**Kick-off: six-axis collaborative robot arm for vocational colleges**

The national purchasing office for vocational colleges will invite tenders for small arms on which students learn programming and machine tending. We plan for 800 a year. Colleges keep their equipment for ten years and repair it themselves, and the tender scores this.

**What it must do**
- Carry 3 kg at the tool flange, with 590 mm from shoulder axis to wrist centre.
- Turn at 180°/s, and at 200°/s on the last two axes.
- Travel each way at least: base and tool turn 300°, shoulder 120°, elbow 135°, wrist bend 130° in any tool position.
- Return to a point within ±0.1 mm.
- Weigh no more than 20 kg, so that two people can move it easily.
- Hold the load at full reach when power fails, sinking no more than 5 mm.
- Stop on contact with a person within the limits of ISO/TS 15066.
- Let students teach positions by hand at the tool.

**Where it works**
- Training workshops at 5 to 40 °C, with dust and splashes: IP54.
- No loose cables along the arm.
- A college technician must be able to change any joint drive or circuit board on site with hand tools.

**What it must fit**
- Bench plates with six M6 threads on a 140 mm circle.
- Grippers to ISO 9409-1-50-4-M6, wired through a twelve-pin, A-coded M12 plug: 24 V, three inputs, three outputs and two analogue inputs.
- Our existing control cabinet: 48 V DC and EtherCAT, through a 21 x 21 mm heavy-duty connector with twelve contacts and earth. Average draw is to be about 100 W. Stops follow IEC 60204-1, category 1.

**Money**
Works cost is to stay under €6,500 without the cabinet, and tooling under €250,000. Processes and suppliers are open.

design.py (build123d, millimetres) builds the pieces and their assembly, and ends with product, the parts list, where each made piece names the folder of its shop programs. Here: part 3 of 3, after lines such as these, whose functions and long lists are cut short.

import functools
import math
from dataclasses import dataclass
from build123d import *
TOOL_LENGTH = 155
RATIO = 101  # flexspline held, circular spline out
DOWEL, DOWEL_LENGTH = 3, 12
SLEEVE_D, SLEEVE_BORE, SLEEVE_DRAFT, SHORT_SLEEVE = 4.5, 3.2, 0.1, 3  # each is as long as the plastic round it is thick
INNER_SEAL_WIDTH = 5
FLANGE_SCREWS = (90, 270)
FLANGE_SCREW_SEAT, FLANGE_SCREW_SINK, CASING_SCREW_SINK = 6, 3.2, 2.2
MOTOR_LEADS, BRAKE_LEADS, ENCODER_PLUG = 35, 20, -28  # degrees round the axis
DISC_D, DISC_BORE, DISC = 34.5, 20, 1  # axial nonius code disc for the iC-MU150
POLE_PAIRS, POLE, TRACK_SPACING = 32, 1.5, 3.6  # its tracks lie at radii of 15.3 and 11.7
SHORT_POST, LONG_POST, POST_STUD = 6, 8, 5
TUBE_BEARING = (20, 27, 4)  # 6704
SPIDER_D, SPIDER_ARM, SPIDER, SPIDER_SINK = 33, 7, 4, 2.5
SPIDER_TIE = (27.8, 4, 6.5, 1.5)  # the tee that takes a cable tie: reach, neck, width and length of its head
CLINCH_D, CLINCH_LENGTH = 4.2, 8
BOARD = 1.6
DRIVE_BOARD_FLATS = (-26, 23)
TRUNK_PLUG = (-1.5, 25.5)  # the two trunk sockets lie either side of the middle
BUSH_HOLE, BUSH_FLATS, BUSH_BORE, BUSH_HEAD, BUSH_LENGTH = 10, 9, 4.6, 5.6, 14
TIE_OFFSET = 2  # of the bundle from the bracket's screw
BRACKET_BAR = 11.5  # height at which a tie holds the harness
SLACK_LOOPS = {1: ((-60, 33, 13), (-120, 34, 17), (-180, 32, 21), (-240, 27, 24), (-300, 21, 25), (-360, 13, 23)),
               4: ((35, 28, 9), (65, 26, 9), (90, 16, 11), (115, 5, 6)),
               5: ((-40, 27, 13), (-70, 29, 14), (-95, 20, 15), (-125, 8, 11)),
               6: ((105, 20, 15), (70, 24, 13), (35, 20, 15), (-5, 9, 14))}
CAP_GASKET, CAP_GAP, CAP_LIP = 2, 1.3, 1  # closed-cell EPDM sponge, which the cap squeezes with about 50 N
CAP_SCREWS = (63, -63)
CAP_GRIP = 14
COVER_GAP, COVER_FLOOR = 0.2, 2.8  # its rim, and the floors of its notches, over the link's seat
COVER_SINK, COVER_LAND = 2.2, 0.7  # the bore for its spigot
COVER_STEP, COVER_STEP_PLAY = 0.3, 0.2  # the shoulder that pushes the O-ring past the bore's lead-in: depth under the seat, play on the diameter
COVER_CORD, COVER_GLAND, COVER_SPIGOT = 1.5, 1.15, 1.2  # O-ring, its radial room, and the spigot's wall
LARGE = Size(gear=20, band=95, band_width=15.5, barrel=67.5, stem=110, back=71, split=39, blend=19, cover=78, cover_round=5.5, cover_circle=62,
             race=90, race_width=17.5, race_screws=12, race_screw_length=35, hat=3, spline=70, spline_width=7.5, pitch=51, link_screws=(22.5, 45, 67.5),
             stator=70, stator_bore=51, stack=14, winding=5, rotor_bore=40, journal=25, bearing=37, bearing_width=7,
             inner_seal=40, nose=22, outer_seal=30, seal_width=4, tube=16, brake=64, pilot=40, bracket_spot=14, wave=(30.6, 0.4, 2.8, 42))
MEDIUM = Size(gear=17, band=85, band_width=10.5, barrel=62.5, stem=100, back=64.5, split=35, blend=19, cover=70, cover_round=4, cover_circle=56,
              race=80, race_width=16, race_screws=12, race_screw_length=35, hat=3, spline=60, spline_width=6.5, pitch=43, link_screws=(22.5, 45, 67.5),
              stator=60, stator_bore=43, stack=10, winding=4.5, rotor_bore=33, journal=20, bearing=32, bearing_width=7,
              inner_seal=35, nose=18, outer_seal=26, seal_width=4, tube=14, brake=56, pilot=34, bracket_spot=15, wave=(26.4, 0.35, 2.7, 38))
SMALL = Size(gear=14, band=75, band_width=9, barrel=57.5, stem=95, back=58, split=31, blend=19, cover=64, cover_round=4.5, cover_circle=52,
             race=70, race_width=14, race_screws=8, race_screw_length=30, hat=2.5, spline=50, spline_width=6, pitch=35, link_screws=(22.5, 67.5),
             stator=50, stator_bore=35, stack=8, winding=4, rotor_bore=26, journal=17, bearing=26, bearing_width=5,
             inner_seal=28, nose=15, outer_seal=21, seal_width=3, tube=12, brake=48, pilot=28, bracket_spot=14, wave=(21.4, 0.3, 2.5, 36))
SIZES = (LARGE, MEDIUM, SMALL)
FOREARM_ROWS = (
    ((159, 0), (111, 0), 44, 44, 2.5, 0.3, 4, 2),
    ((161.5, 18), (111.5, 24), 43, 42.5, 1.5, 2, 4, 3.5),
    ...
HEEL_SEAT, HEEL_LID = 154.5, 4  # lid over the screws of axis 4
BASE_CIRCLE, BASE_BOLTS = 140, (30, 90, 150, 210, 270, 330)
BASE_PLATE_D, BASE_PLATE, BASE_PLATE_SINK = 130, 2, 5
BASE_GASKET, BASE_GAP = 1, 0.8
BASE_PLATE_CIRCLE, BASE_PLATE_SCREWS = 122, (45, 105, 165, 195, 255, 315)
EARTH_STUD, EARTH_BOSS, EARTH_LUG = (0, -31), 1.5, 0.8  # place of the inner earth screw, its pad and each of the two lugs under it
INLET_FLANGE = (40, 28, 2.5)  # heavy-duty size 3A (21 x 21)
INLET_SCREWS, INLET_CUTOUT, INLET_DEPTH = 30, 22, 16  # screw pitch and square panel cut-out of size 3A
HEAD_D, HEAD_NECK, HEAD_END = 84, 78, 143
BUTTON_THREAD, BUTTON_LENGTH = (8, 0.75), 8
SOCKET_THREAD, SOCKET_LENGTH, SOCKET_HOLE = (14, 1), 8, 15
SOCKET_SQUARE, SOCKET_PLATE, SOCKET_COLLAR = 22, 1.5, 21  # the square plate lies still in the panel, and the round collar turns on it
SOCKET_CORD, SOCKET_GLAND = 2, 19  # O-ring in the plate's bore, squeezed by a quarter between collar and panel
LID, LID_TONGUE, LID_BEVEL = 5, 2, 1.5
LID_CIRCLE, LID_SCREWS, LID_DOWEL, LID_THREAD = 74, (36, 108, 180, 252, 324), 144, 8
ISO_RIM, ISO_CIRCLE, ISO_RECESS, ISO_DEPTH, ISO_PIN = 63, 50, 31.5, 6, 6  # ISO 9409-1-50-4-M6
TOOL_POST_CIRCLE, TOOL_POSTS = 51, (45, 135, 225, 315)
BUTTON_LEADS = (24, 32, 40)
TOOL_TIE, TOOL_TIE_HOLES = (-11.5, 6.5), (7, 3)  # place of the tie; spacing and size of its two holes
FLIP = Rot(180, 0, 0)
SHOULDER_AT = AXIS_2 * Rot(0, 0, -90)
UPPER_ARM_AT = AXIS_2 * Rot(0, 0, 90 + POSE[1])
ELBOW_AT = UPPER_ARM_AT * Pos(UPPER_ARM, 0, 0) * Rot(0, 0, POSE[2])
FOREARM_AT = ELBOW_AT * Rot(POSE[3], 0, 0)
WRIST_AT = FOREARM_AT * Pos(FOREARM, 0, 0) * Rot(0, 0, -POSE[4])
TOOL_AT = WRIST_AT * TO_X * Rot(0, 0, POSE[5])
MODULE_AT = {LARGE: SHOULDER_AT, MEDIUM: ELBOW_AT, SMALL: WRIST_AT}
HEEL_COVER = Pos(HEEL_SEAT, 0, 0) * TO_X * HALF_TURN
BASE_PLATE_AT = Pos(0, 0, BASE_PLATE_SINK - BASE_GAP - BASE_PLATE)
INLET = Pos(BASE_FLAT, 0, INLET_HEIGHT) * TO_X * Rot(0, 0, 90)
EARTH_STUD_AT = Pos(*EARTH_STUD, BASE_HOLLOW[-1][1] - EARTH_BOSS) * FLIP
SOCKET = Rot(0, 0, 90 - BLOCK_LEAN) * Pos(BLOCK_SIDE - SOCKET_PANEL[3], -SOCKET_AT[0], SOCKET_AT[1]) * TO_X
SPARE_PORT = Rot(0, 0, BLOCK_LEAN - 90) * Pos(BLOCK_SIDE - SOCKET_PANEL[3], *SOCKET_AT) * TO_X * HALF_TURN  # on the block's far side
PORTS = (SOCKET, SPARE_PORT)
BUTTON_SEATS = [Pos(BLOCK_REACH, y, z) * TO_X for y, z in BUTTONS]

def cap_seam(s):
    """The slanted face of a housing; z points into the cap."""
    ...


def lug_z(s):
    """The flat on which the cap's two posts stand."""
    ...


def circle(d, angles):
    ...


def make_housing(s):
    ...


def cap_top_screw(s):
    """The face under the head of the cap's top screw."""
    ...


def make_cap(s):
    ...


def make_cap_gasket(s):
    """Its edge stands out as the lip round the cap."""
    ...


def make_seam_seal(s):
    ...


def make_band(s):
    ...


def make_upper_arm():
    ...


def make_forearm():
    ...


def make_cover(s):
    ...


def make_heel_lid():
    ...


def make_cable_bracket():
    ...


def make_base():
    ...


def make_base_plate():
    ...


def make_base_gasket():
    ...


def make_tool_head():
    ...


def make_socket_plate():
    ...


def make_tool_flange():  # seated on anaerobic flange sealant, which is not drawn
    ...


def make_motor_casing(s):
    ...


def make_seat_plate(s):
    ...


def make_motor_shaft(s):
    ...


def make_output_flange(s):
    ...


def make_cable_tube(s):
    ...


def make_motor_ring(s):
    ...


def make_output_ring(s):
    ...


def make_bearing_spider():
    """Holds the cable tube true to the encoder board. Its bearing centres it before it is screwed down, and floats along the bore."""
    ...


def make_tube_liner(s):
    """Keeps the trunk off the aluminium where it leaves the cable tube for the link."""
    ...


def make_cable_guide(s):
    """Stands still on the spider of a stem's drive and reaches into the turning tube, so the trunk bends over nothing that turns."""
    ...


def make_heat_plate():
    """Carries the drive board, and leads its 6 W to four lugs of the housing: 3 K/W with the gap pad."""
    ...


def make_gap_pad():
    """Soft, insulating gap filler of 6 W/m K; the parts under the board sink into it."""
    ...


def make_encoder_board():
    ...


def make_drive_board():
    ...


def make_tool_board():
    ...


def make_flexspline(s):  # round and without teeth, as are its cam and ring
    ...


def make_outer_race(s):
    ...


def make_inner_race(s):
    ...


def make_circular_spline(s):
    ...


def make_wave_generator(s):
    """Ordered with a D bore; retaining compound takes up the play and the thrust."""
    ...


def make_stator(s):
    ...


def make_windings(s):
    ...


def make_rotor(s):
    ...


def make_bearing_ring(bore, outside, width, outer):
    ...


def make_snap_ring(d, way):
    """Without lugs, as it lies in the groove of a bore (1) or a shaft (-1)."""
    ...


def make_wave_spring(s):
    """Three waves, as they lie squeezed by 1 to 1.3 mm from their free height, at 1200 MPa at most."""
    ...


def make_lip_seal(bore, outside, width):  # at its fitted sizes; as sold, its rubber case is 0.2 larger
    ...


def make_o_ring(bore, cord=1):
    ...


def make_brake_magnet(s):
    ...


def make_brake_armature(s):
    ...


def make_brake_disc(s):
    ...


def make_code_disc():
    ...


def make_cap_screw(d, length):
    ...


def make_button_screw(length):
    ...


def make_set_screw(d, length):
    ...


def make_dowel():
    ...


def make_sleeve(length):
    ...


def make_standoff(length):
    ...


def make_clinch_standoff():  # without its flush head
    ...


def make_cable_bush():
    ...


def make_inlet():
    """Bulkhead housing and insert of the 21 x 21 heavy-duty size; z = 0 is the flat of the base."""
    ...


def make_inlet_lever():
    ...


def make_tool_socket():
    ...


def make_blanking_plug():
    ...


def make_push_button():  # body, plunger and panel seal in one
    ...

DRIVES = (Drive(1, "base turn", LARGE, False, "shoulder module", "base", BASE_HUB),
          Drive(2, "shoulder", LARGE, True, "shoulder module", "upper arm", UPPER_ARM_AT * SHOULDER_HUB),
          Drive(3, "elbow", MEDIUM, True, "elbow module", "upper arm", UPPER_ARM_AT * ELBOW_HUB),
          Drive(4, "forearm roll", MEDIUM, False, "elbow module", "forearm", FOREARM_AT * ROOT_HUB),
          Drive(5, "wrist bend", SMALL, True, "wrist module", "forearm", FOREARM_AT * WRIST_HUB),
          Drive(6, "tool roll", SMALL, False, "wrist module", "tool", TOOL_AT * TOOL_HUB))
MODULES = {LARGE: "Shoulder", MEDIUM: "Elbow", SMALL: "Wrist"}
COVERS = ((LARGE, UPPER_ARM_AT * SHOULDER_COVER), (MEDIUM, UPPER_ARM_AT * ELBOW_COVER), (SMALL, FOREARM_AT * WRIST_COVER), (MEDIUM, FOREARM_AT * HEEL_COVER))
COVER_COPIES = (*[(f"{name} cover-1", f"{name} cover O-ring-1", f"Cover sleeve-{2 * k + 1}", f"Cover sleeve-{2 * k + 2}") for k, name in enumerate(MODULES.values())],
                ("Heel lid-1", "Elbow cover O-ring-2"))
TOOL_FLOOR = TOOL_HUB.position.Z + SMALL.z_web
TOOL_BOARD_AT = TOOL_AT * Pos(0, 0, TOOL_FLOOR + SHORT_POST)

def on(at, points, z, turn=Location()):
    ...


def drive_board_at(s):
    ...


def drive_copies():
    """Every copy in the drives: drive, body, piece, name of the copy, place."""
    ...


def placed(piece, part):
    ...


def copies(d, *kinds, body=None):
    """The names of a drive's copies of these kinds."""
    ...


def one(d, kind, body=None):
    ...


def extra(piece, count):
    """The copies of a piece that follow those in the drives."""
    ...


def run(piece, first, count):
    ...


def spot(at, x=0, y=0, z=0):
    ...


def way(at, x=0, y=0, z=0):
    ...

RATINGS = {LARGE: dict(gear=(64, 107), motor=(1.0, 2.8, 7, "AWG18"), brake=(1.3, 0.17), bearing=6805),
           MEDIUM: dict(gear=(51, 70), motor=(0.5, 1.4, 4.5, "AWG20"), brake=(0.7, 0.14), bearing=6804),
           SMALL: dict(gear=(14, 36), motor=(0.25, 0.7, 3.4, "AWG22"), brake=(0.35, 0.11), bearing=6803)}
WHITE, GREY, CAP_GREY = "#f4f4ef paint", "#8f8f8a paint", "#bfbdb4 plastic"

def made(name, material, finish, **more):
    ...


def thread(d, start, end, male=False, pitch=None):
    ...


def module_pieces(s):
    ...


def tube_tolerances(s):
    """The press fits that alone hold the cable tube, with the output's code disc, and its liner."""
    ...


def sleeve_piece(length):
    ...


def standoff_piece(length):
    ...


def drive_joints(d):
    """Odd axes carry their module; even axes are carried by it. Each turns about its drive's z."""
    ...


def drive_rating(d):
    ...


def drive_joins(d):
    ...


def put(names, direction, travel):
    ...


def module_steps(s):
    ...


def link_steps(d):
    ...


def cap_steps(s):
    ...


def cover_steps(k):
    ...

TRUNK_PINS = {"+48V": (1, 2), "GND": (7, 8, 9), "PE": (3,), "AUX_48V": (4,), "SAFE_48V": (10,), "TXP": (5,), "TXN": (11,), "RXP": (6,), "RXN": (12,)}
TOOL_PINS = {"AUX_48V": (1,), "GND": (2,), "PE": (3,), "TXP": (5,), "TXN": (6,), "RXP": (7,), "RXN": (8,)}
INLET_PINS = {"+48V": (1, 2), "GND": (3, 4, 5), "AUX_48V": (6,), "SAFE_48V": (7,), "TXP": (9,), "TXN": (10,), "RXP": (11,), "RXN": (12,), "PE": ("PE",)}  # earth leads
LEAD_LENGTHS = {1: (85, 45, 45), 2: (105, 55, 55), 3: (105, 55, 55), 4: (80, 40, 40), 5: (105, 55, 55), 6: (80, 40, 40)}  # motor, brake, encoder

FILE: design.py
def drive_harnesses(d):
    s, at, module, side = d.size, d.at, MODULE_AT[d.size], "A" if d.in_barrel else "B"
    plug = lambda first: {"board": d.board, "ref": f"J{first + (not d.in_barrel)}", "keyed": f"marker sleeve {side}"}
    _, _, amps, lead = RATINGS[s]["motor"]
    motor, brake = circle(2 * s.lead_radius, [MOTOR_LEADS])[0], circle(s.brake - 5, [BRAKE_LEADS])[0]
    (left, right), (motor_length, brake_length, encoder_length) = DRIVE_BOARD_FLATS, LEAD_LENGTHS[d.axis]
    if d.in_barrel:
        paths = [[(left - 3, -9, -14), (left - 3, -9, -34), (left + 4, -10.5, -42)], [(left - 2, -15, -14), (left - 1, -14, -27)], [(-19, 15, -8.5), (left - 3, 12, -14), (left, 12, -28)]]
    else:
        paths = [[(right + 10, 12, -27), (right + 1, 8, -42)], [(right + 8, 14, -27)], [(right + 5, -16, -20), (right - 1, -14, -29)]]
    motor_way, brake_way, encoder_way = ([spot(module, *p) for p in path] for path in paths)
    after = copies(next(e for e in DRIVES if e.size is s and e.in_barrel), "Board screw")[0]
    signals = ("+5V", "GND", *(f"{net}>{side}_{net}" for net in ("MA1", "SL1", "MA2", "SL2")))
    return [
        {"name": f"Motor {d.axis}", "after": after, "runs": [["motor", motor_length, spot(at, *motor, s.z_board), *motor_way, "drive"]],
         "ends": {"motor": {"on": one(d, "Windings"), "by": "lead", "at": spot(at, *motor, s.z_stack - s.winding), "out": way(at, z=-1), "pitch": 1,
                            "row": way(at * Rot(0, 0, MOTOR_LEADS), y=1)}, "drive": {**plug(3), "amps": 8.5, "fitted_in_place": True}},
         "wires": [*[[f"{side}_{phase}", f"motor.{k}", f"drive.{k}", f"{lead} PTFE {colour}", amps] for k, phase, colour in ((1, "U", "red"), (2, "V", "white"), (3, "W", "black"))],
                   [f"{side}_NTC", "motor.4", "drive.4", "AWG28 PTFE yellow", 0.001], ["GND", "motor.5", "drive.5", "AWG28 PTFE yellow", 0.001]]},
        {"name": f"Brake {d.axis}", "after": after, "runs": [["brake", brake_length, *brake_way, "drive"]],
         "ends": {"brake": {"on": one(d, "Brake magnet"), "by": "lead", "at": spot(at, *brake, s.z_brake), "out": way(at, z=-1), "pitch": 1, "row": way(at, x=1)}, "drive": plug(5)},
         "wires": [[net, f"brake.{k}", f"drive.{k}", "AWG28 PTFE blue", RATINGS[s]["brake"][1]] for k, net in ((1, "BRAKE_48V"), (2, f"{side}_BRAKE"))]},
        {"name": f"Encoder {d.axis}", "after": after, "runs": [{"via": ["encoder", encoder_length, *encoder_way, "drive"], "cover": "twisted"}],
         "ends": {"encoder": {"board": one(d, "Encoder board"), "ref": "J1", "after": one(d, "Spider screw")}, "drive": plug(7)},
         "wires": [[net, f"encoder.{k + 1}", f"drive.{k + 1}", f"AWG30 PTFE {colour}", 0.12 if k < 2 else 0.01]
                   for k, (net, colour) in enumerate(zip(signals, ("red", "black", "green", "yellow", "orange", "violet")))]}]


def hub_tie(d):
    """The tie on the link's side of a joint."""
    return {"tie": one(d, "Cable bracket", d.link), "at": spot(d.bracket, 0, TIE_OFFSET, BRACKET_BAR), "along": way(d.bracket, x=1)}


def module_hold(d):
    """The bush or tie on the module's side of a joint."""
    s = d.size
    if d.in_barrel:
        bush = f"Cable bush-{SIZES.index(s) + 1}"
        return {"by": bush, "after": bush, "at": spot(drive_board_at(s)), "along": way(d.at, z=1)}
    reach, _, _, head = SPIDER_TIE
    return {"tie": one(d, "Bearing spider"), "at": spot(d.at, reach - head - 1, 0, s.z_spider - SPIDER - 3), "along": way(d.at, x=1)}


def through_tube(d):
    """Points from the link's tie, round the loop if there is one, to the module."""
    loop = [spot(d.hub, *circle(2 * radius, [angle])[0], d.size.z_web + height) for angle, radius, height in SLACK_LOOPS.get(d.axis, ())]
    return [*loop, spot(d.at, z=d.size.z_web), spot(d.at, z=d.size.z_end + 5)]


def trunk_plug(d):
    return {"board": d.board, "ref": "J1" if d.axis % 2 else "J2", "fitted_in_place": True, "keyed": "marker sleeves IN and OUT"}


def trunk_loop(d):
    """The point over which a trunk turns down into its socket."""
    x, y = TRUNK_PLUG[0], TRUNK_PLUG[1] * (-1 if d.axis % 2 else 1)
    return spot(MODULE_AT[d.size], x / 2 if d.in_barrel else 7, y / 2, -47)


def rails(motors, safe, aux):
    """Net, wire and current of a trunk's rails; the cores of a rail share its current."""
    return [("+48V", "AWG22 flex PTFE red", motors), ("GND", "AWG22 flex PTFE black", motors + safe + aux), ("PE", "AWG20 flex PTFE green-yellow", 0),
            ("SAFE_48V", "AWG24 flex PTFE violet", safe), ("AUX_48V", "AWG24 flex PTFE brown", aux)]


def trunk(name, after, ends, holds, stops, singles, pair=("AWG30", 1), a=TRUNK_PINS, b=TRUNK_PINS):
    """Fine-stranded wires and two twisted 100 ohm pairs for EtherCAT. They lie loose, without a common lay, and in a braided sleeve from the first hold to the last."""
    # The pairs set the limit of twist: 2000 degrees a metre at 1 mm across, and 1250 at 1.6 mm; a whole turn needs 180 and 288 mm between the holds.
    pairs = [{"kind": f"2x{pair[0]} flex thin-wall PTFE twisted pair, torsion robot cable without jacket", "d": pair[1], "from": "a", "to": "b",
              "cores": [[f"OUT_{start}{pole}>IN_{end}{pole}", str(a[start + pole][0]), str(b[end + pole][0]), colour, 0.02] for pole, colour in zip("PN", colours)]}
             for start, end, colours in (("TX", "RX", ("yellow", "orange")), ("RX", "TX", ("white", "blue")))]
    via = ["a", *stops, "b"]
    first, last = via.index(min(holds)), via.index(max(holds))
    return {"name": name, "after": after, "ends": ends, "holds": holds, "runs": [via[:first + 1], {"via": via[first:last + 1], "cover": "braid"}, via[last:]], "cables": pairs,
            "wires": [[net, "bond.1" if net == "PE" and "bond" in ends else f"a.{start}", f"b.{end}", wire, round(amps / len(b[net]), 2)]
                      for net, wire, amps in singles for start, end in zip(a[net], b[net])]}


def trunk_harnesses():
    d1, d2, d3, d4, d5, d6 = DRIVES
    inlet = {"on": "Inlet-1", "drawn": "Inlet-1", "by": "heavy-duty 13", "amps": 10, "at": spot(INLET, z=12 - INLET_FLANGE[2]), "out": way(INLET, z=-1), "fitted_in_place": True}
    lug = lambda k, out: {"on": "Earth screw-1", "by": "ring M4", "at": spot(EARTH_STUD_AT, z=k * EARTH_LUG), "out": out, "row": [0, 0, -1]}
    beside = lambda d: spot(d.bracket, math.copysign(15, SLACK_LOOPS[d.axis][0][0]), 12, BRACKET_BAR)  # where the fixed run turns into the tie of a loop
    base = trunk("Base trunk", "Earth screw-1", {"a": inlet, "b": trunk_plug(d1), "earth": lug(0, [0.6, -1, 0]), "bond": lug(1, [1, 0, 0])},
                 {"t1": hub_tie(d1), "t2": module_hold(d1)}, (72, beside(d1), "t1", 345, *through_tube(d1), "t2", 70, trunk_loop(d1)), rails(6.5, 1, 1), ("AWG26", 1.6), INLET_PINS)
    base["runs"] += [["a", 100, "earth"], ["bond", 55, "t1"]]
    base["wires"].append(["PE", "a.PE", "earth.1", "AWG18 PTFE green-yellow"])
    forearm = [spot(FOREARM_AT, (row[0][0] + row[1][0]) / 2, 0, (row[0][1] + row[1][1]) / 2) for row in FOREARM_ROWS[3:8:2]]
    tool_tie = {"tie": "Tool board-1", "at": spot(TOOL_BOARD_AT, *TOOL_TIE, BOARD + 2.2), "along": way(TOOL_AT, x=0.4, y=1)}
    tool_rails = [("AUX_48V", "AWG26 flex PTFE brown", 0.7), ("GND", "AWG26 flex PTFE black", 0.7), ("PE", "AWG26 flex PTFE green-yellow", 0)]
    return [
        base,
        trunk("Upper arm trunk", one(d3, "Board screw", d3.link), {"a": trunk_plug(d2), "b": trunk_plug(d3)},
              {"t1": module_hold(d2), "t2": hub_tie(d2), "t3": hub_tie(d3), "t4": module_hold(d3)},
              (65, trunk_loop(d2), "t1", 159, *through_tube(d2)[::-1], "t2", 220, "t3", 149, *through_tube(d3), "t4", 65, trunk_loop(d3)), rails(4, 0.6, 0.9)),
        trunk("Forearm trunk", one(d5, "Board screw", d5.link), {"a": trunk_plug(d4), "b": trunk_plug(d5)},
              {"t1": module_hold(d4), "t2": hub_tie(d4), "t3": hub_tie(d5), "t4": module_hold(d5)},
              (70, trunk_loop(d4), "t1", 200, *through_tube(d4)[::-1], "t2", 235, beside(d4), *forearm, beside(d5), "t3", 188, *through_tube(d5), "t4", 65, trunk_loop(d5)),
              rails(2, 0.3, 0.8)),
        trunk("Tool trunk", extra("Board screw", 1)[0], {"a": trunk_plug(d6), "b": {"board": "Tool board-1", "ref": "J1", "fitted_in_place": True}},
              {"t1": module_hold(d6), "t2": tool_tie}, (70, trunk_loop(d6), "t1", 204, *through_tube(d6)[::-1], "t2", 10), tool_rails, b=TOOL_PINS)]


TOOL_SIGNALS = ("DI0", "DI1", "DI2", "DO0", "DO1", "DO2", "AI0", "AI1", "+24V", "+24V", "GND", "GND")

def tool_harnesses():
    after, plug = extra("Board screw", 1)[0], lambda ref: {"board": "Tool board-1", "ref": ref}
    colours = ("brown", "blue", "white", "green", "pink", "yellow", "grey", "violet", "red", "red", "black", "black")
    socket = {"on": "Tool socket-1", "drawn": "Tool socket-1", "by": "M12 12", "at": spot(TOOL_AT * SOCKET, z=-SOCKET_LENGTH), "out": way(TOOL_AT * SOCKET, z=-1)}
    harnesses = [{"name": "Tool socket", "after": after, "ends": {"socket": socket, "board": {**plug("J2"), "fitted_in_place": True}}, "runs": [["socket", 28, "board"]],
                  "wires": [[net, f"socket.{k}", f"board.{k}", f"AWG28 PTFE {colour}", 0.5] for k, (net, colour) in enumerate(zip(TOOL_SIGNALS, colours), 1)]}]
    for k, (seat, length, colour) in enumerate(zip(BUTTON_SEATS, BUTTON_LEADS, colours), 1):
        button = {"on": f"Push button-{k}", "by": "lead", "at": spot(TOOL_AT * seat, z=-BUTTON_LENGTH), "out": way(TOOL_AT, x=-1), "row": way(TOOL_AT, y=1), "pitch": 1}
        harnesses.append({"name": f"Button {k}", "after": after, "ends": {"button": button, "board": {**plug(f"J{2 + k}"), "keyed": f"{colour} leads"}},
                          "runs": [["board", length, "button"]],
                          "wires": [[net, f"button.{pin}", f"board.{pin}", f"AWG30 PTFE {colour}", 0.001] for pin, net in ((1, f"KEY{k}"), (2, "GND"))]})
    return harnesses


if __name__ == "__main__":
    drive_board, cable_bush, push_button = make_drive_board(), make_cable_bush(), make_push_button()
    short_standoff, dowel, button_screw = make_standoff(SHORT_POST), make_dowel(), make_button_screw(8)
    flange_screw, board_screw, lid_screw, cap_screw = make_cap_screw(3, 6), make_cap_screw(2.5, 6), make_cap_screw(3, 8), make_cap_screw(3, 20)
    cap_squeeze, base_squeeze, gland = Pos(0, 0, CAP_GAP - CAP_GASKET), Pos(0, 0, (BASE_GAP - BASE_GASKET) / 2), Pos(0, 0, -(COVER_STEP + COVER_SINK) / 2)
    cover_screw, screw_seats = make_button_screw(10), (COVER_FLOOR, COVER_FLOOR, COVER_FLOOR, HEEL_LID - COVER_SINK)
    short_sleeve, cover_sleeve, cap_sleeve = (make_sleeve(length) for length in (SHORT_SLEEVE, COVER_SINK + COVER_FLOOR, CAP_GRIP))
    cap_seats = [at for s in SIZES for at in on(MODULE_AT[s], circle(s.lug_circle, CAP_SCREWS), lug_z(s) - CAP_GRIP, FLIP)]
    cover_seats = [at for (s, seat), z in zip(COVERS, screw_seats) for at in on(seat, circle(s.cover_circle, FLANGE_SCREWS), z)]
    socket_plate, socket_ring = make_socket_plate(), make_o_ring(SOCKET_THREAD[0], SOCKET_CORD)

    assembly = Compound(children=[
        make_base(),  # Base-1
        BASE_PLATE_AT * make_base_plate(),  # Base plate-1
        BASE_PLATE_AT * Pos(0, 0, BASE_PLATE) * base_squeeze * make_base_gasket(),  # Base gasket-1
        INLET * make_inlet(),  # Inlet-1
        INLET * make_inlet_lever(),  # Inlet lever-1
        UPPER_ARM_AT * make_upper_arm(),  # Upper arm-1
        FOREARM_AT * make_forearm(),  # Forearm-1
        FOREARM_AT * HEEL_COVER * Pos(0, 0, COVER_GAP) * make_heel_lid(),  # Heel lid-1
        TOOL_AT * make_tool_head(),  # Tool head-1
        TOOL_AT * make_tool_flange(),  # Tool flange-1
        TOOL_BOARD_AT * make_tool_board(),  # Tool board-1
        TOOL_AT * SOCKET * make_tool_socket(),  # Tool socket-1
        TOOL_AT * SPARE_PORT * make_blanking_plug(),  # Blanking plug-1
        *[TOOL_AT * port * socket_plate for port in PORTS],  # Socket plate
        *[TOOL_AT * port * Pos(0, 0, SOCKET_PLATE / 2) * socket_ring for port in PORTS],  # Socket O-ring
        *[TOOL_AT * seat * push_button for seat in BUTTON_SEATS],  # Push button
        SHOULDER_AT * make_housing(LARGE),  # Shoulder housing-1
        SHOULDER_AT * make_cap(LARGE),  # Shoulder cap-1
        SHOULDER_AT * cap_seam(LARGE) * cap_squeeze * make_cap_gasket(LARGE),  # Shoulder cap gasket-1
        COVERS[0][1] * make_cover(LARGE),  # Shoulder cover-1
        *[at * gland * make_o_ring(int(s.cover_spigot), COVER_CORD) for s, at in COVERS if s is LARGE],  # Shoulder cover O-ring
        *placed("Band 20", make_band(LARGE)),  # Band 20
        *placed("Seam seal 20", make_seam_seal(LARGE)),  # Seam seal 20
        *placed("Motor casing 20", make_motor_casing(LARGE)),  # Motor casing 20
        *placed("Seat plate 20", make_seat_plate(LARGE)),  # Seat plate 20
        *placed("Motor shaft 20", make_motor_shaft(LARGE)),  # Motor shaft 20
        *placed("Output flange 20", make_output_flange(LARGE)),  # Output flange 20
        *placed("Cable tube 20", make_cable_tube(LARGE)),  # Cable tube 20
        *placed("Flexspline 20", make_flexspline(LARGE)),  # Flexspline 20
        *placed("Outer race 20", make_outer_race(LARGE)),  # Outer race 20
        *placed("Inner race 20", make_inner_race(LARGE)),  # Inner race 20
        *placed("Circular spline 20", make_circular_spline(LARGE)),  # Circular spline 20
        *placed("Wave generator 20", make_wave_generator(LARGE)),  # Wave generator 20
        *placed("Stator 20", make_stator(LARGE)),  # Stator 20
        *placed("Windings 20", make_windings(LARGE)),  # Windings 20
        *placed("Rotor 20", make_rotor(LARGE)),  # Rotor 20
        *placed("Wave spring 20", make_wave_spring(LARGE)),  # Wave spring 20
        *placed("Brake magnet 20", make_brake_magnet(LARGE)),  # Brake magnet 20
        *placed("Brake armature 20", make_brake_armature(LARGE)),  # Brake armature 20
        *placed("Brake disc 20", make_brake_disc(LARGE)),  # Brake disc 20
        *placed("Bearing outer ring 20", make_bearing_ring(*LARGE.shaft_bearing, outer=True)),  # Bearing outer ring 20
        *placed("Bearing inner ring 20", make_bearing_ring(*LARGE.shaft_bearing, outer=False)),  # Bearing inner ring 20
        *placed("Bore snap ring 20", make_snap_ring(LARGE.bearing, 1)),  # Bore snap ring 20
        *placed("Shaft snap ring 20", make_snap_ring(LARGE.journal, -1)),  # Shaft snap ring 20
        *placed("Inner seal 20", make_lip_seal(LARGE.journal, LARGE.inner_seal, INNER_SEAL_WIDTH)),  # Inner seal 20
        *placed("Outer seal 20", make_lip_seal(LARGE.nose, LARGE.outer_seal, LARGE.seal_width)),  # Outer seal 20
        *placed("Hat O-ring 20", make_o_ring(LARGE.spline + 6)),  # Hat O-ring 20
        *placed("Spline O-ring 20", make_o_ring(LARGE.pitch + 2)),  # Spline O-ring 20
        *placed("Motor ring 20", make_motor_ring(LARGE)),  # Motor ring 20
        *placed("Output ring 20", make_output_ring(LARGE)),  # Output ring 20
        *placed("Tube liner 20", make_tube_liner(LARGE)),  # Tube liner 20
        *placed("Cable guide 20", make_cable_guide(LARGE)),  # Cable guide 20
        ELBOW_AT * make_housing(MEDIUM),  # Elbow housing-1
        ELBOW_AT * make_cap(MEDIUM),  # Elbow cap-1
        ELBOW_AT * cap_seam(MEDIUM) * cap_squeeze * make_cap_gasket(MEDIUM),  # Elbow cap gasket-1
        COVERS[1][1] * make_cover(MEDIUM),  # Elbow cover-1
        *[at * gland * make_o_ring(int(s.cover_spigot), COVER_CORD) for s, at in COVERS if s is MEDIUM],  # Elbow cover O-ring
        *placed("Band 17", make_band(MEDIUM)),  # Band 17
        *placed("Seam seal 17", make_seam_seal(MEDIUM)),  # Seam seal 17
        *placed("Motor casing 17", make_motor_casing(MEDIUM)),  # Motor casing 17
        *placed("Seat plate 17", make_seat_plate(MEDIUM)),  # Seat plate 17
        *placed("Motor shaft 17", make_motor_shaft(MEDIUM)),  # Motor shaft 17
        *placed("Output flange 17", make_output_flange(MEDIUM)),  # Output flange 17
        *placed("Cable tube 17", make_cable_tube(MEDIUM)),  # Cable tube 17
        *placed("Flexspline 17", make_flexspline(MEDIUM)),  # Flexspline 17
        *placed("Outer race 17", make_outer_race(MEDIUM)),  # Outer race 17
        *placed("Inner race 17", make_inner_race(MEDIUM)),  # Inner race 17
        *placed("Circular spline 17", make_circular_spline(MEDIUM)),  # Circular spline 17
        *placed("Wave generator 17", make_wave_generator(MEDIUM)),  # Wave generator 17
        *placed("Stator 17", make_stator(MEDIUM)),  # Stator 17
        *placed("Windings 17", make_windings(MEDIUM)),  # Windings 17
        *placed("Rotor 17", make_rotor(MEDIUM)),  # Rotor 17
        *placed("Wave spring 17", make_wave_spring(MEDIUM)),  # Wave spring 17
        *placed("Brake magnet 17", make_brake_magnet(MEDIUM)),  # Brake magnet 17
        *placed("Brake armature 17", make_brake_armature(MEDIUM)),  # Brake armature 17
        *placed("Brake disc 17", make_brake_disc(MEDIUM)),  # Brake disc 17
        *placed("Bearing outer ring 17", make_bearing_ring(*MEDIUM.shaft_bearing, outer=True)),  # Bearing outer ring 17
        *placed("Bearing inner ring 17", make_bearing_ring(*MEDIUM.shaft_bearing, outer=False)),  # Bearing inner ring 17
        *placed("Bore snap ring 17", make_snap_ring(MEDIUM.bearing, 1)),  # Bore snap ring 17
        *placed("Shaft snap ring 17", make_snap_ring(MEDIUM.journal, -1)),  # Shaft snap ring 17
        *placed("Inner seal 17", make_lip_seal(MEDIUM.journal, MEDIUM.inner_seal, INNER_SEAL_WIDTH)),  # Inner seal 17
        *placed("Outer seal 17", make_lip_seal(MEDIUM.nose, MEDIUM.outer_seal, MEDIUM.seal_width)),  # Outer seal 17
        *placed("Hat O-ring 17", make_o_ring(MEDIUM.spline + 6)),  # Hat O-ring 17
        *placed("Spline O-ring 17", make_o_ring(MEDIUM.pitch + 2)),  # Spline O-ring 17
        *placed("Motor ring 17", make_motor_ring(MEDIUM)),  # Motor ring 17
        *placed("Output ring 17", make_output_ring(MEDIUM)),  # Output ring 17
        *placed("Tube liner 17", make_tube_liner(MEDIUM)),  # Tube liner 17
        *placed("Cable guide 17", make_cable_guide(MEDIUM)),  # Cable guide 17
        WRIST_AT * make_housing(SMALL),  # Wrist housing-1
        WRIST_AT * make_cap(SMALL),  # Wrist cap-1
        WRIST_AT * cap_seam(SMALL) * cap_squeeze * make_cap_gasket(SMALL),  # Wrist cap gasket-1
        COVERS[2][1] * make_cover(SMALL),  # Wrist cover-1
        *[at * gland * make_o_ring(int(s.cover_spigot), COVER_CORD) for s, at in COVERS if s is SMALL],  # Wrist cover O-ring
        *placed("Band 14", make_band(SMALL)),  # Band 14
        *placed("Seam seal 14", make_seam_seal(SMALL)),  # Seam seal 14
        *placed("Motor casing 14", make_motor_casing(SMALL)),  # Motor casing 14
        *placed("Seat plate 14", make_seat_plate(SMALL)),  # Seat plate 14
        *placed("Motor shaft 14", make_motor_shaft(SMALL)),  # Motor shaft 14
        *placed("Output flange 14", make_output_flange(SMALL)),  # Output flange 14
        *placed("Cable tube 14", make_cable_tube(SMALL)),  # Cable tube 14
        *placed("Flexspline 14", make_flexspline(SMALL)),  # Flexspline 14
        *placed("Outer race 14", make_outer_race(SMALL)),  # Outer race 14
        *placed("Inner race 14", make_inner_race(SMALL)),  # Inner race 14
        *placed("Circular spline 14", make_circular_spline(SMALL)),  # Circular spline 14
        *placed("Wave generator 14", make_wave_generator(SMALL)),  # Wave generator 14
        *placed("Stator 14", make_stator(SMALL)),  # Stator 14
        *placed("Windings 14", make_windings(SMALL)),  # Windings 14
        *placed("Rotor 14", make_rotor(SMALL)),  # Rotor 14
        *placed("Wave spring 14", make_wave_spring(SMALL)),  # Wave spring 14
        *placed("Brake magnet 14", make_brake_magnet(SMALL)),  # Brake magnet 14
        *placed("Brake armature 14", make_brake_armature(SMALL)),  # Brake armature 14
        *placed("Brake disc 14", make_brake_disc(SMALL)),  # Brake disc 14
        *placed("Bearing outer ring 14", make_bearing_ring(*SMALL.shaft_bearing, outer=True)),  # Bearing outer ring 14
        *placed("Bearing inner ring 14", make_bearing_ring(*SMALL.shaft_bearing, outer=False)),  # Bearing inner ring 14
        *placed("Bore snap ring 14", make_snap_ring(SMALL.bearing, 1)),  # Bore snap ring 14
        *placed("Shaft snap ring 14", make_snap_ring(SMALL.journal, -1)),  # Shaft snap ring 14
        *placed("Inner seal 14", make_lip_seal(SMALL.journal, SMALL.inner_seal, INNER_SEAL_WIDTH)),  # Inner seal 14
        *placed("Outer seal 14", make_lip_seal(SMALL.nose, SMALL.outer_seal, SMALL.seal_width)),  # Outer seal 14
        *placed("Hat O-ring 14", make_o_ring(SMALL.spline + 6)),  # Hat O-ring 14
        *placed("Spline O-ring 14", make_o_ring(SMALL.pitch + 2)),  # Spline O-ring 14
        *placed("Motor ring 14", make_motor_ring(SMALL)),  # Motor ring 14
        *placed("Output ring 14", make_output_ring(SMALL)),  # Output ring 14
        *placed("Tube liner 14", make_tube_liner(SMALL)),  # Tube liner 14
        *placed("Cable guide 14", make_cable_guide(SMALL)),  # Cable guide 14
        *[drive_board_at(s) * drive_board for s in SIZES],  # Drive board
        *[drive_board_at(s) * Pos(0, 0, BOARD) * cable_bush for s in SIZES],  # Cable bush
        *placed("Encoder board", make_encoder_board()),  # Encoder board
        *placed("Code disc", make_code_disc()),  # Code disc
        *placed("Bearing spider", make_bearing_spider()),  # Bearing spider
        *placed("Tube bearing outer ring", make_bearing_ring(*TUBE_BEARING, outer=True)),  # Tube bearing outer ring
        *placed("Tube bearing inner ring", make_bearing_ring(*TUBE_BEARING, outer=False)),  # Tube bearing inner ring
        *placed("Heat plate", make_heat_plate()),  # Heat plate
        *placed("Gap pad", make_gap_pad()),  # Gap pad
        *placed("Clinch standoff", make_clinch_standoff()),  # Clinch standoff
        *placed("Cable bracket", make_cable_bracket()),  # Cable bracket
        *placed("Short standoff", short_standoff),  # Short standoff
        *placed("Long standoff", make_standoff(LONG_POST)),  # Long standoff
        *placed("Race screw M3x35", make_cap_screw(3, LARGE.race_screw_length)),  # Race screw M3x35
        *placed("Race screw M3x30", make_cap_screw(3, SMALL.race_screw_length)),  # Race screw M3x30
        *placed("Link screw", make_cap_screw(3, 16)),  # Link screw
        *placed("Flange screw", flange_screw),  # Flange screw
        *placed("Casing screw", make_cap_screw(2, 12)),  # Casing screw
        *placed("Brake screw", make_cap_screw(2.5, 20)),  # Brake screw
        *placed("Board screw", board_screw),  # Board screw
        *placed("Spider screw", board_screw),  # Spider screw
        *placed("Lug screw", lid_screw),  # Lug screw
        *placed("Ring set screw", make_set_screw(2, 3)),  # Ring set screw
        *placed("Dowel", dowel),  # Dowel
        *placed("Guide screw", button_screw),  # Guide screw
        *placed("Short sleeve", short_sleeve),  # Short sleeve
        *[MODULE_AT[s] * cap_top_screw(s) * short_sleeve for s in SIZES],  # Short sleeve
        *[at * cap_sleeve for at in cap_seats],  # Cap sleeve
        *[at * cover_sleeve for at in cover_seats[:-2]],  # Cover sleeve
        *[at * short_standoff for at in on(TOOL_AT, circle(TOOL_POST_CIRCLE, TOOL_POSTS), TOOL_FLOOR)],  # Short standoff
        *[at * board_screw for at in on(TOOL_BOARD_AT, circle(TOOL_POST_CIRCLE, TOOL_POSTS), BOARD)],  # Board screw
        *[at * dowel for at in on(TOOL_AT, circle(LID_CIRCLE, [LID_DOWEL]), HEAD_END - 7.5)],  # Dowel
        *[at * lid_screw for at in on(TOOL_AT, circle(LID_CIRCLE, LID_SCREWS), HEAD_END + LID - FLANGE_SCREW_SINK)],  # Lid screw
        *[at * lid_screw for at in on(INLET, circle(INLET_SCREWS, (0, 180)), 0)],  # Inlet screw
        *[at * cap_screw for at in cap_seats],  # Cap screw
        *[MODULE_AT[s] * cap_top_screw(s) * button_screw for s in SIZES],  # Button screw
        *[at * cover_screw for at in cover_seats],  # Cover screw
        *[at * button_screw for at in on(BASE_PLATE_AT, circle(BASE_PLATE_CIRCLE, BASE_PLATE_SCREWS), 0, FLIP)],  # Button screw
        EARTH_STUD_AT * Pos(0, 0, 2 * EARTH_LUG) * make_cap_screw(4, 8),  # Earth screw-1
    ])

    d1, d2, d3, d4, d5, d6 = DRIVES
    tool_side = way(TOOL_AT, z=1)
    inlet = {"bought": "heavy-duty connector 21 x 21, bulkhead housing with lever, 12 + PE, 10 A", "material": "zinc", "finish": "#b9b9b2 paint"}
    port_fitting = {"material": "brass", "finish": "nickel", "threads": [thread(SOCKET_THREAD[0], (0, 0, 0), (0, 0, -SOCKET_LENGTH), True, SOCKET_THREAD[1])]}
    port_steps = [put(copy, way(TOOL_AT * port, z=1), 20) for k, (port, fitting) in enumerate(zip(PORTS, ("Tool socket-1", "Blanking plug-1")), 1)
                  for copy in (f"Socket plate-{k}", f"Socket O-ring-{k}", fitting)]
    tube_bearing = {"bought": "thin section ball bearing 6704-ZZ, 20 x 27 x 4", "material": "bearing steel", "finish": "bright steel", "grams": 3}
    bodies = {
        "base": ["Base-1", "Base plate-1", "Base gasket-1", "Inlet-1", "Inlet lever-1", "Earth screw-1", *run("Inlet screw", 1, 2), *run("Button screw", 4, 6)],
        "upper arm": ["Upper arm-1", *COVER_COPIES[0], *COVER_COPIES[1], *run("Cover screw", 1, 4)],
        "forearm": ["Forearm-1", *COVER_COPIES[2], *COVER_COPIES[3], *run("Cover screw", 5, 4)],
        "tool": ["Tool head-1", "Tool flange-1", "Tool board-1", "Tool socket-1", *run("Push button", 1, 3), *run("Lid screw", 1, 5),
                 *extra("Short standoff", 4), *extra("Board screw", 4), *extra("Dowel", 1), "Blanking plug-1", *run("Socket plate", 1, 2), *run("Socket O-ring", 1, 2)],
        **{f"{name.lower()} module": [f"{name} housing-1", f"{name} cap-1", f"{name} cap gasket-1", f"Drive board-{k}", f"Cable bush-{k}", f"Button screw-{k}",
                                      *run("Cap screw", 2 * k - 1, 2), *run("Cap sleeve", 2 * k - 1, 2), extra("Short sleeve", 3)[k - 1]] for k, name in enumerate(MODULES.values(), 1)},
        **{d.rotor: [] for d in DRIVES}}
    for _, body, _, copy, _ in drive_copies():
        bodies[body].append(copy)

    product = {
        "name": "Six-axis collaborative robot arm, 3 kg, 590 mm",
        "yearly": 800,
        "pieces": {
            **made("Base", "aluminium A356", GREY), **made("Base plate", "aluminium 5052-H32", "aluminium"), **made("Base gasket", "rubber EPDM", "black rubber"),
            **made("Upper arm", "aluminium A356", WHITE), **made("Forearm", "aluminium A356", WHITE), **made("Heel lid", "aluminium 5052-H32", WHITE),
            **made("Tool head", "aluminium 6061-T6", WHITE), **made("Tool flange", "aluminium 6061-T6", "aluminium"),
            **made("Cable bracket", "stainless steel 304", "stainless steel"), **made("Bearing spider", "aluminium 6061-T6", "aluminium"),
            **made("Heat plate", "aluminium 5052-H32", "aluminium"), **made("Gap pad", "silicone", "grey rubber"), **made("Socket plate", "stainless steel 304", "stainless steel"),
            **made("Drive board", "FR4", "green"), **made("Encoder board", "FR4", "green"), **made("Tool board", "FR4", "green"),
            **module_pieces(LARGE), **module_pieces(MEDIUM), **module_pieces(SMALL),
            "Inlet": {**inlet, "grams": 60}, "Inlet lever": {**inlet, "material": "steel", "finish": "zinc steel", "grams": 8},
            "Tool socket": {"bought": "circular connector M12 A, 12 pins, panel, front mounting M14 x 1, 30 V, 1.5 A", "grams": 15, **port_fitting},
            "Blanking plug": {"bought": "screw plug M14 x 1 with collar and hexagon socket", "grams": 18, **port_fitting},
            "Socket O-ring": {"bought": f"ORING {SOCKET_THREAD[0]}x{SOCKET_CORD}"}, "Guide screw": {"bought": "ISO7380 M3x8"},
            "Short sleeve": sleeve_piece(SHORT_SLEEVE), "Cover sleeve": sleeve_piece(COVER_SINK + COVER_FLOOR), "Cap sleeve": sleeve_piece(CAP_GRIP),
            "Push button": {"bought": "sealed panel push button 8 mm, momentary, with leads, 24 V, 0.1 A", "material": "stainless steel", "finish": "dark grey plastic", "grams": 3,
                            "threads": [thread(BUTTON_THREAD[0], (0, 0, 0), (0, 0, -BUTTON_LENGTH), True, BUTTON_THREAD[1])]},
            "Cable bush": {"bought": f"cord bushing for a {BOARD} panel, hole {BUSH_HOLE} x {BUSH_FLATS}, cord {BUSH_BORE}", "material": "pa6", "finish": "black plastic", "grams": 0.95},
            "Code disc": {"bought": f"magnetic nonius code disc {DISC_D} x {DISC_BORE} x {DISC}, axial, {POLE_PAIRS} and {POLE_PAIRS - 1} pole pairs, {POLE} mm poles",
                          "material": "stainless steel 430", "finish": "blackened steel", "grams": 3.5},
            "Tube bearing outer ring": tube_bearing, "Tube bearing inner ring": tube_bearing, "Clinch standoff": {"bought": f"STANDOFF M2.5x{CLINCH_LENGTH}"},
            "Short standoff": standoff_piece(SHORT_POST), "Long standoff": standoff_piece(LONG_POST), "Dowel": {"bought": f"ISO2338 {DOWEL}x{DOWEL_LENGTH}"},
            "Link screw": {"bought": "ISO4762 M3x16"}, "Flange screw": {"bought": "ISO4762 M3x6"}, "Casing screw": {"bought": "ISO4762 M2x12"},
            "Brake screw": {"bought": "ISO4762 M2.5x20"}, "Board screw": {"bought": "ISO4762 M2.5x6"}, "Lid screw": {"bought": "ISO4762 M3x8"},
            "Inlet screw": {"bought": "ISO4762 M3x8"}, "Cap screw": {"bought": "ISO4762 M3x20"}, "Earth screw": {"bought": "ISO4762 M4x8"},
            "Spider screw": {"bought": "ISO4762 M2.5x6"}, "Lug screw": {"bought": "ISO4762 M3x8"},
            "Button screw": {"bought": "ISO7380 M3x8"}, "Cover screw": {"bought": "ISO7380 M3x10"}, "Ring set screw": {"bought": "ISO4026 M2x3"}},
        "tolerances": {piece: bands for s in SIZES for piece, bands in tube_tolerances(s).items()},
        "bodies": bodies,
        "joins": [*[join for d in DRIVES for join in drive_joins(d)], *[[f"Cable bush-{k}", f"Drive board-{k}", "snap"] for k in (1, 2, 3)],
                  *[[f"{name} cap gasket-1", f"{name} cap-1", "glue"] for name in MODULES.values()], [extra("Dowel", 1)[0], "Tool head-1", "press"]],
        "joints": [joint for d in DRIVES for joint in drive_joints(d)],
        "couples": [{"follows": d.rotor, "drive": d.name, "ratio": -RATIO if d.axis % 2 else RATIO, "between": [one(d, "Wave generator"), one(d, "Circular spline")], "unit": True}
                    for d in DRIVES],
        "drives": [drive_rating(d) for d in DRIVES],
        "tools": [{"on": "Tool flange-1", "at": spot(TOOL_AT, z=TOOL_LENGTH), "payload_kg": 3}],
        "harnesses": [*trunk_harnesses(), *[harness for d in DRIVES for harness in drive_harnesses(d)], *tool_harnesses()],
        "order": [
            *module_steps(LARGE), *module_steps(MEDIUM), *module_steps(SMALL),
            {"put": ["Base-1"]}, put("@shoulder module", way(d1.hub, z=-1), 50), *link_steps(d1),
            put(["Inlet-1", "Inlet lever-1"], [1, 0, 0], 20), put(run("Inlet screw", 1, 2), [1, 0, 0], 15), put("Earth screw-1", [0, 0, -1], 60),
            put("Upper arm-1", way(d2.hub, z=1), 50), *link_steps(d2), put("@elbow module", way(d3.hub, z=-1), 50), *link_steps(d3),
            put("Forearm-1", way(d4.hub, z=1), 50), *link_steps(d4), put("@wrist module", way(d5.hub, z=-1), 50), *link_steps(d5),
            put("Tool head-1", tool_side, 50), *link_steps(d6), *port_steps, put(run("Push button", 1, 3), way(TOOL_AT, x=1), 20),
            put(extra("Short standoff", 4), tool_side, 30), put("Tool board-1", tool_side, 20), put(extra("Board screw", 4), tool_side, 20),
            put(extra("Dowel", 1), tool_side, 15), put("Tool flange-1", tool_side, 20), put(run("Lid screw", 1, 5), tool_side, 25),
            *[step for s in SIZES for step in cap_steps(s)], *[step for k in range(len(COVERS)) for step in cover_steps(k)],
            put("Base gasket-1", [0, 0, -1], 15), put("Base plate-1", [0, 0, -1], 15), put(run("Button screw", 4, 6), [0, 0, -1], 20)],
        "show": [{"move": {d.name: angle for d, angle in zip(DRIVES, angles)}, "seconds": seconds} for *angles, seconds in (
            (35, 42, -15, -55, -69.5, 0, 1.3), (35, 22, -25, -55, -39.5, 0, 0.7), (35, 52, -5, -55, -89.5, 0, 0.7),
            (-70, 52, -5, -55, -89.5, -180, 1.2), (-70, 22, -25, -55, -39.5, -180, 0.7), (-70, 22, -25, -55, -39.5, 190, 2), (0, 0, 0, 0, 0, 0, 1.3))],
        "stands": False,
        "mounted": ["Base-1"],
        "spec": {"grams": 17000, "volts": 48, "watts": 100, "ip": 54, "mates": [["Tool flange-1", f"PCD {ISO_CIRCLE}"], ["Base-1", f"PCD {BASE_CIRCLE}"]],
                 "loads": [{"on": "Tool flange-1", "newtons": 30, "way": [0, 0, -1], "at": spot(TOOL_AT, z=TOOL_LENGTH)}]},
    }
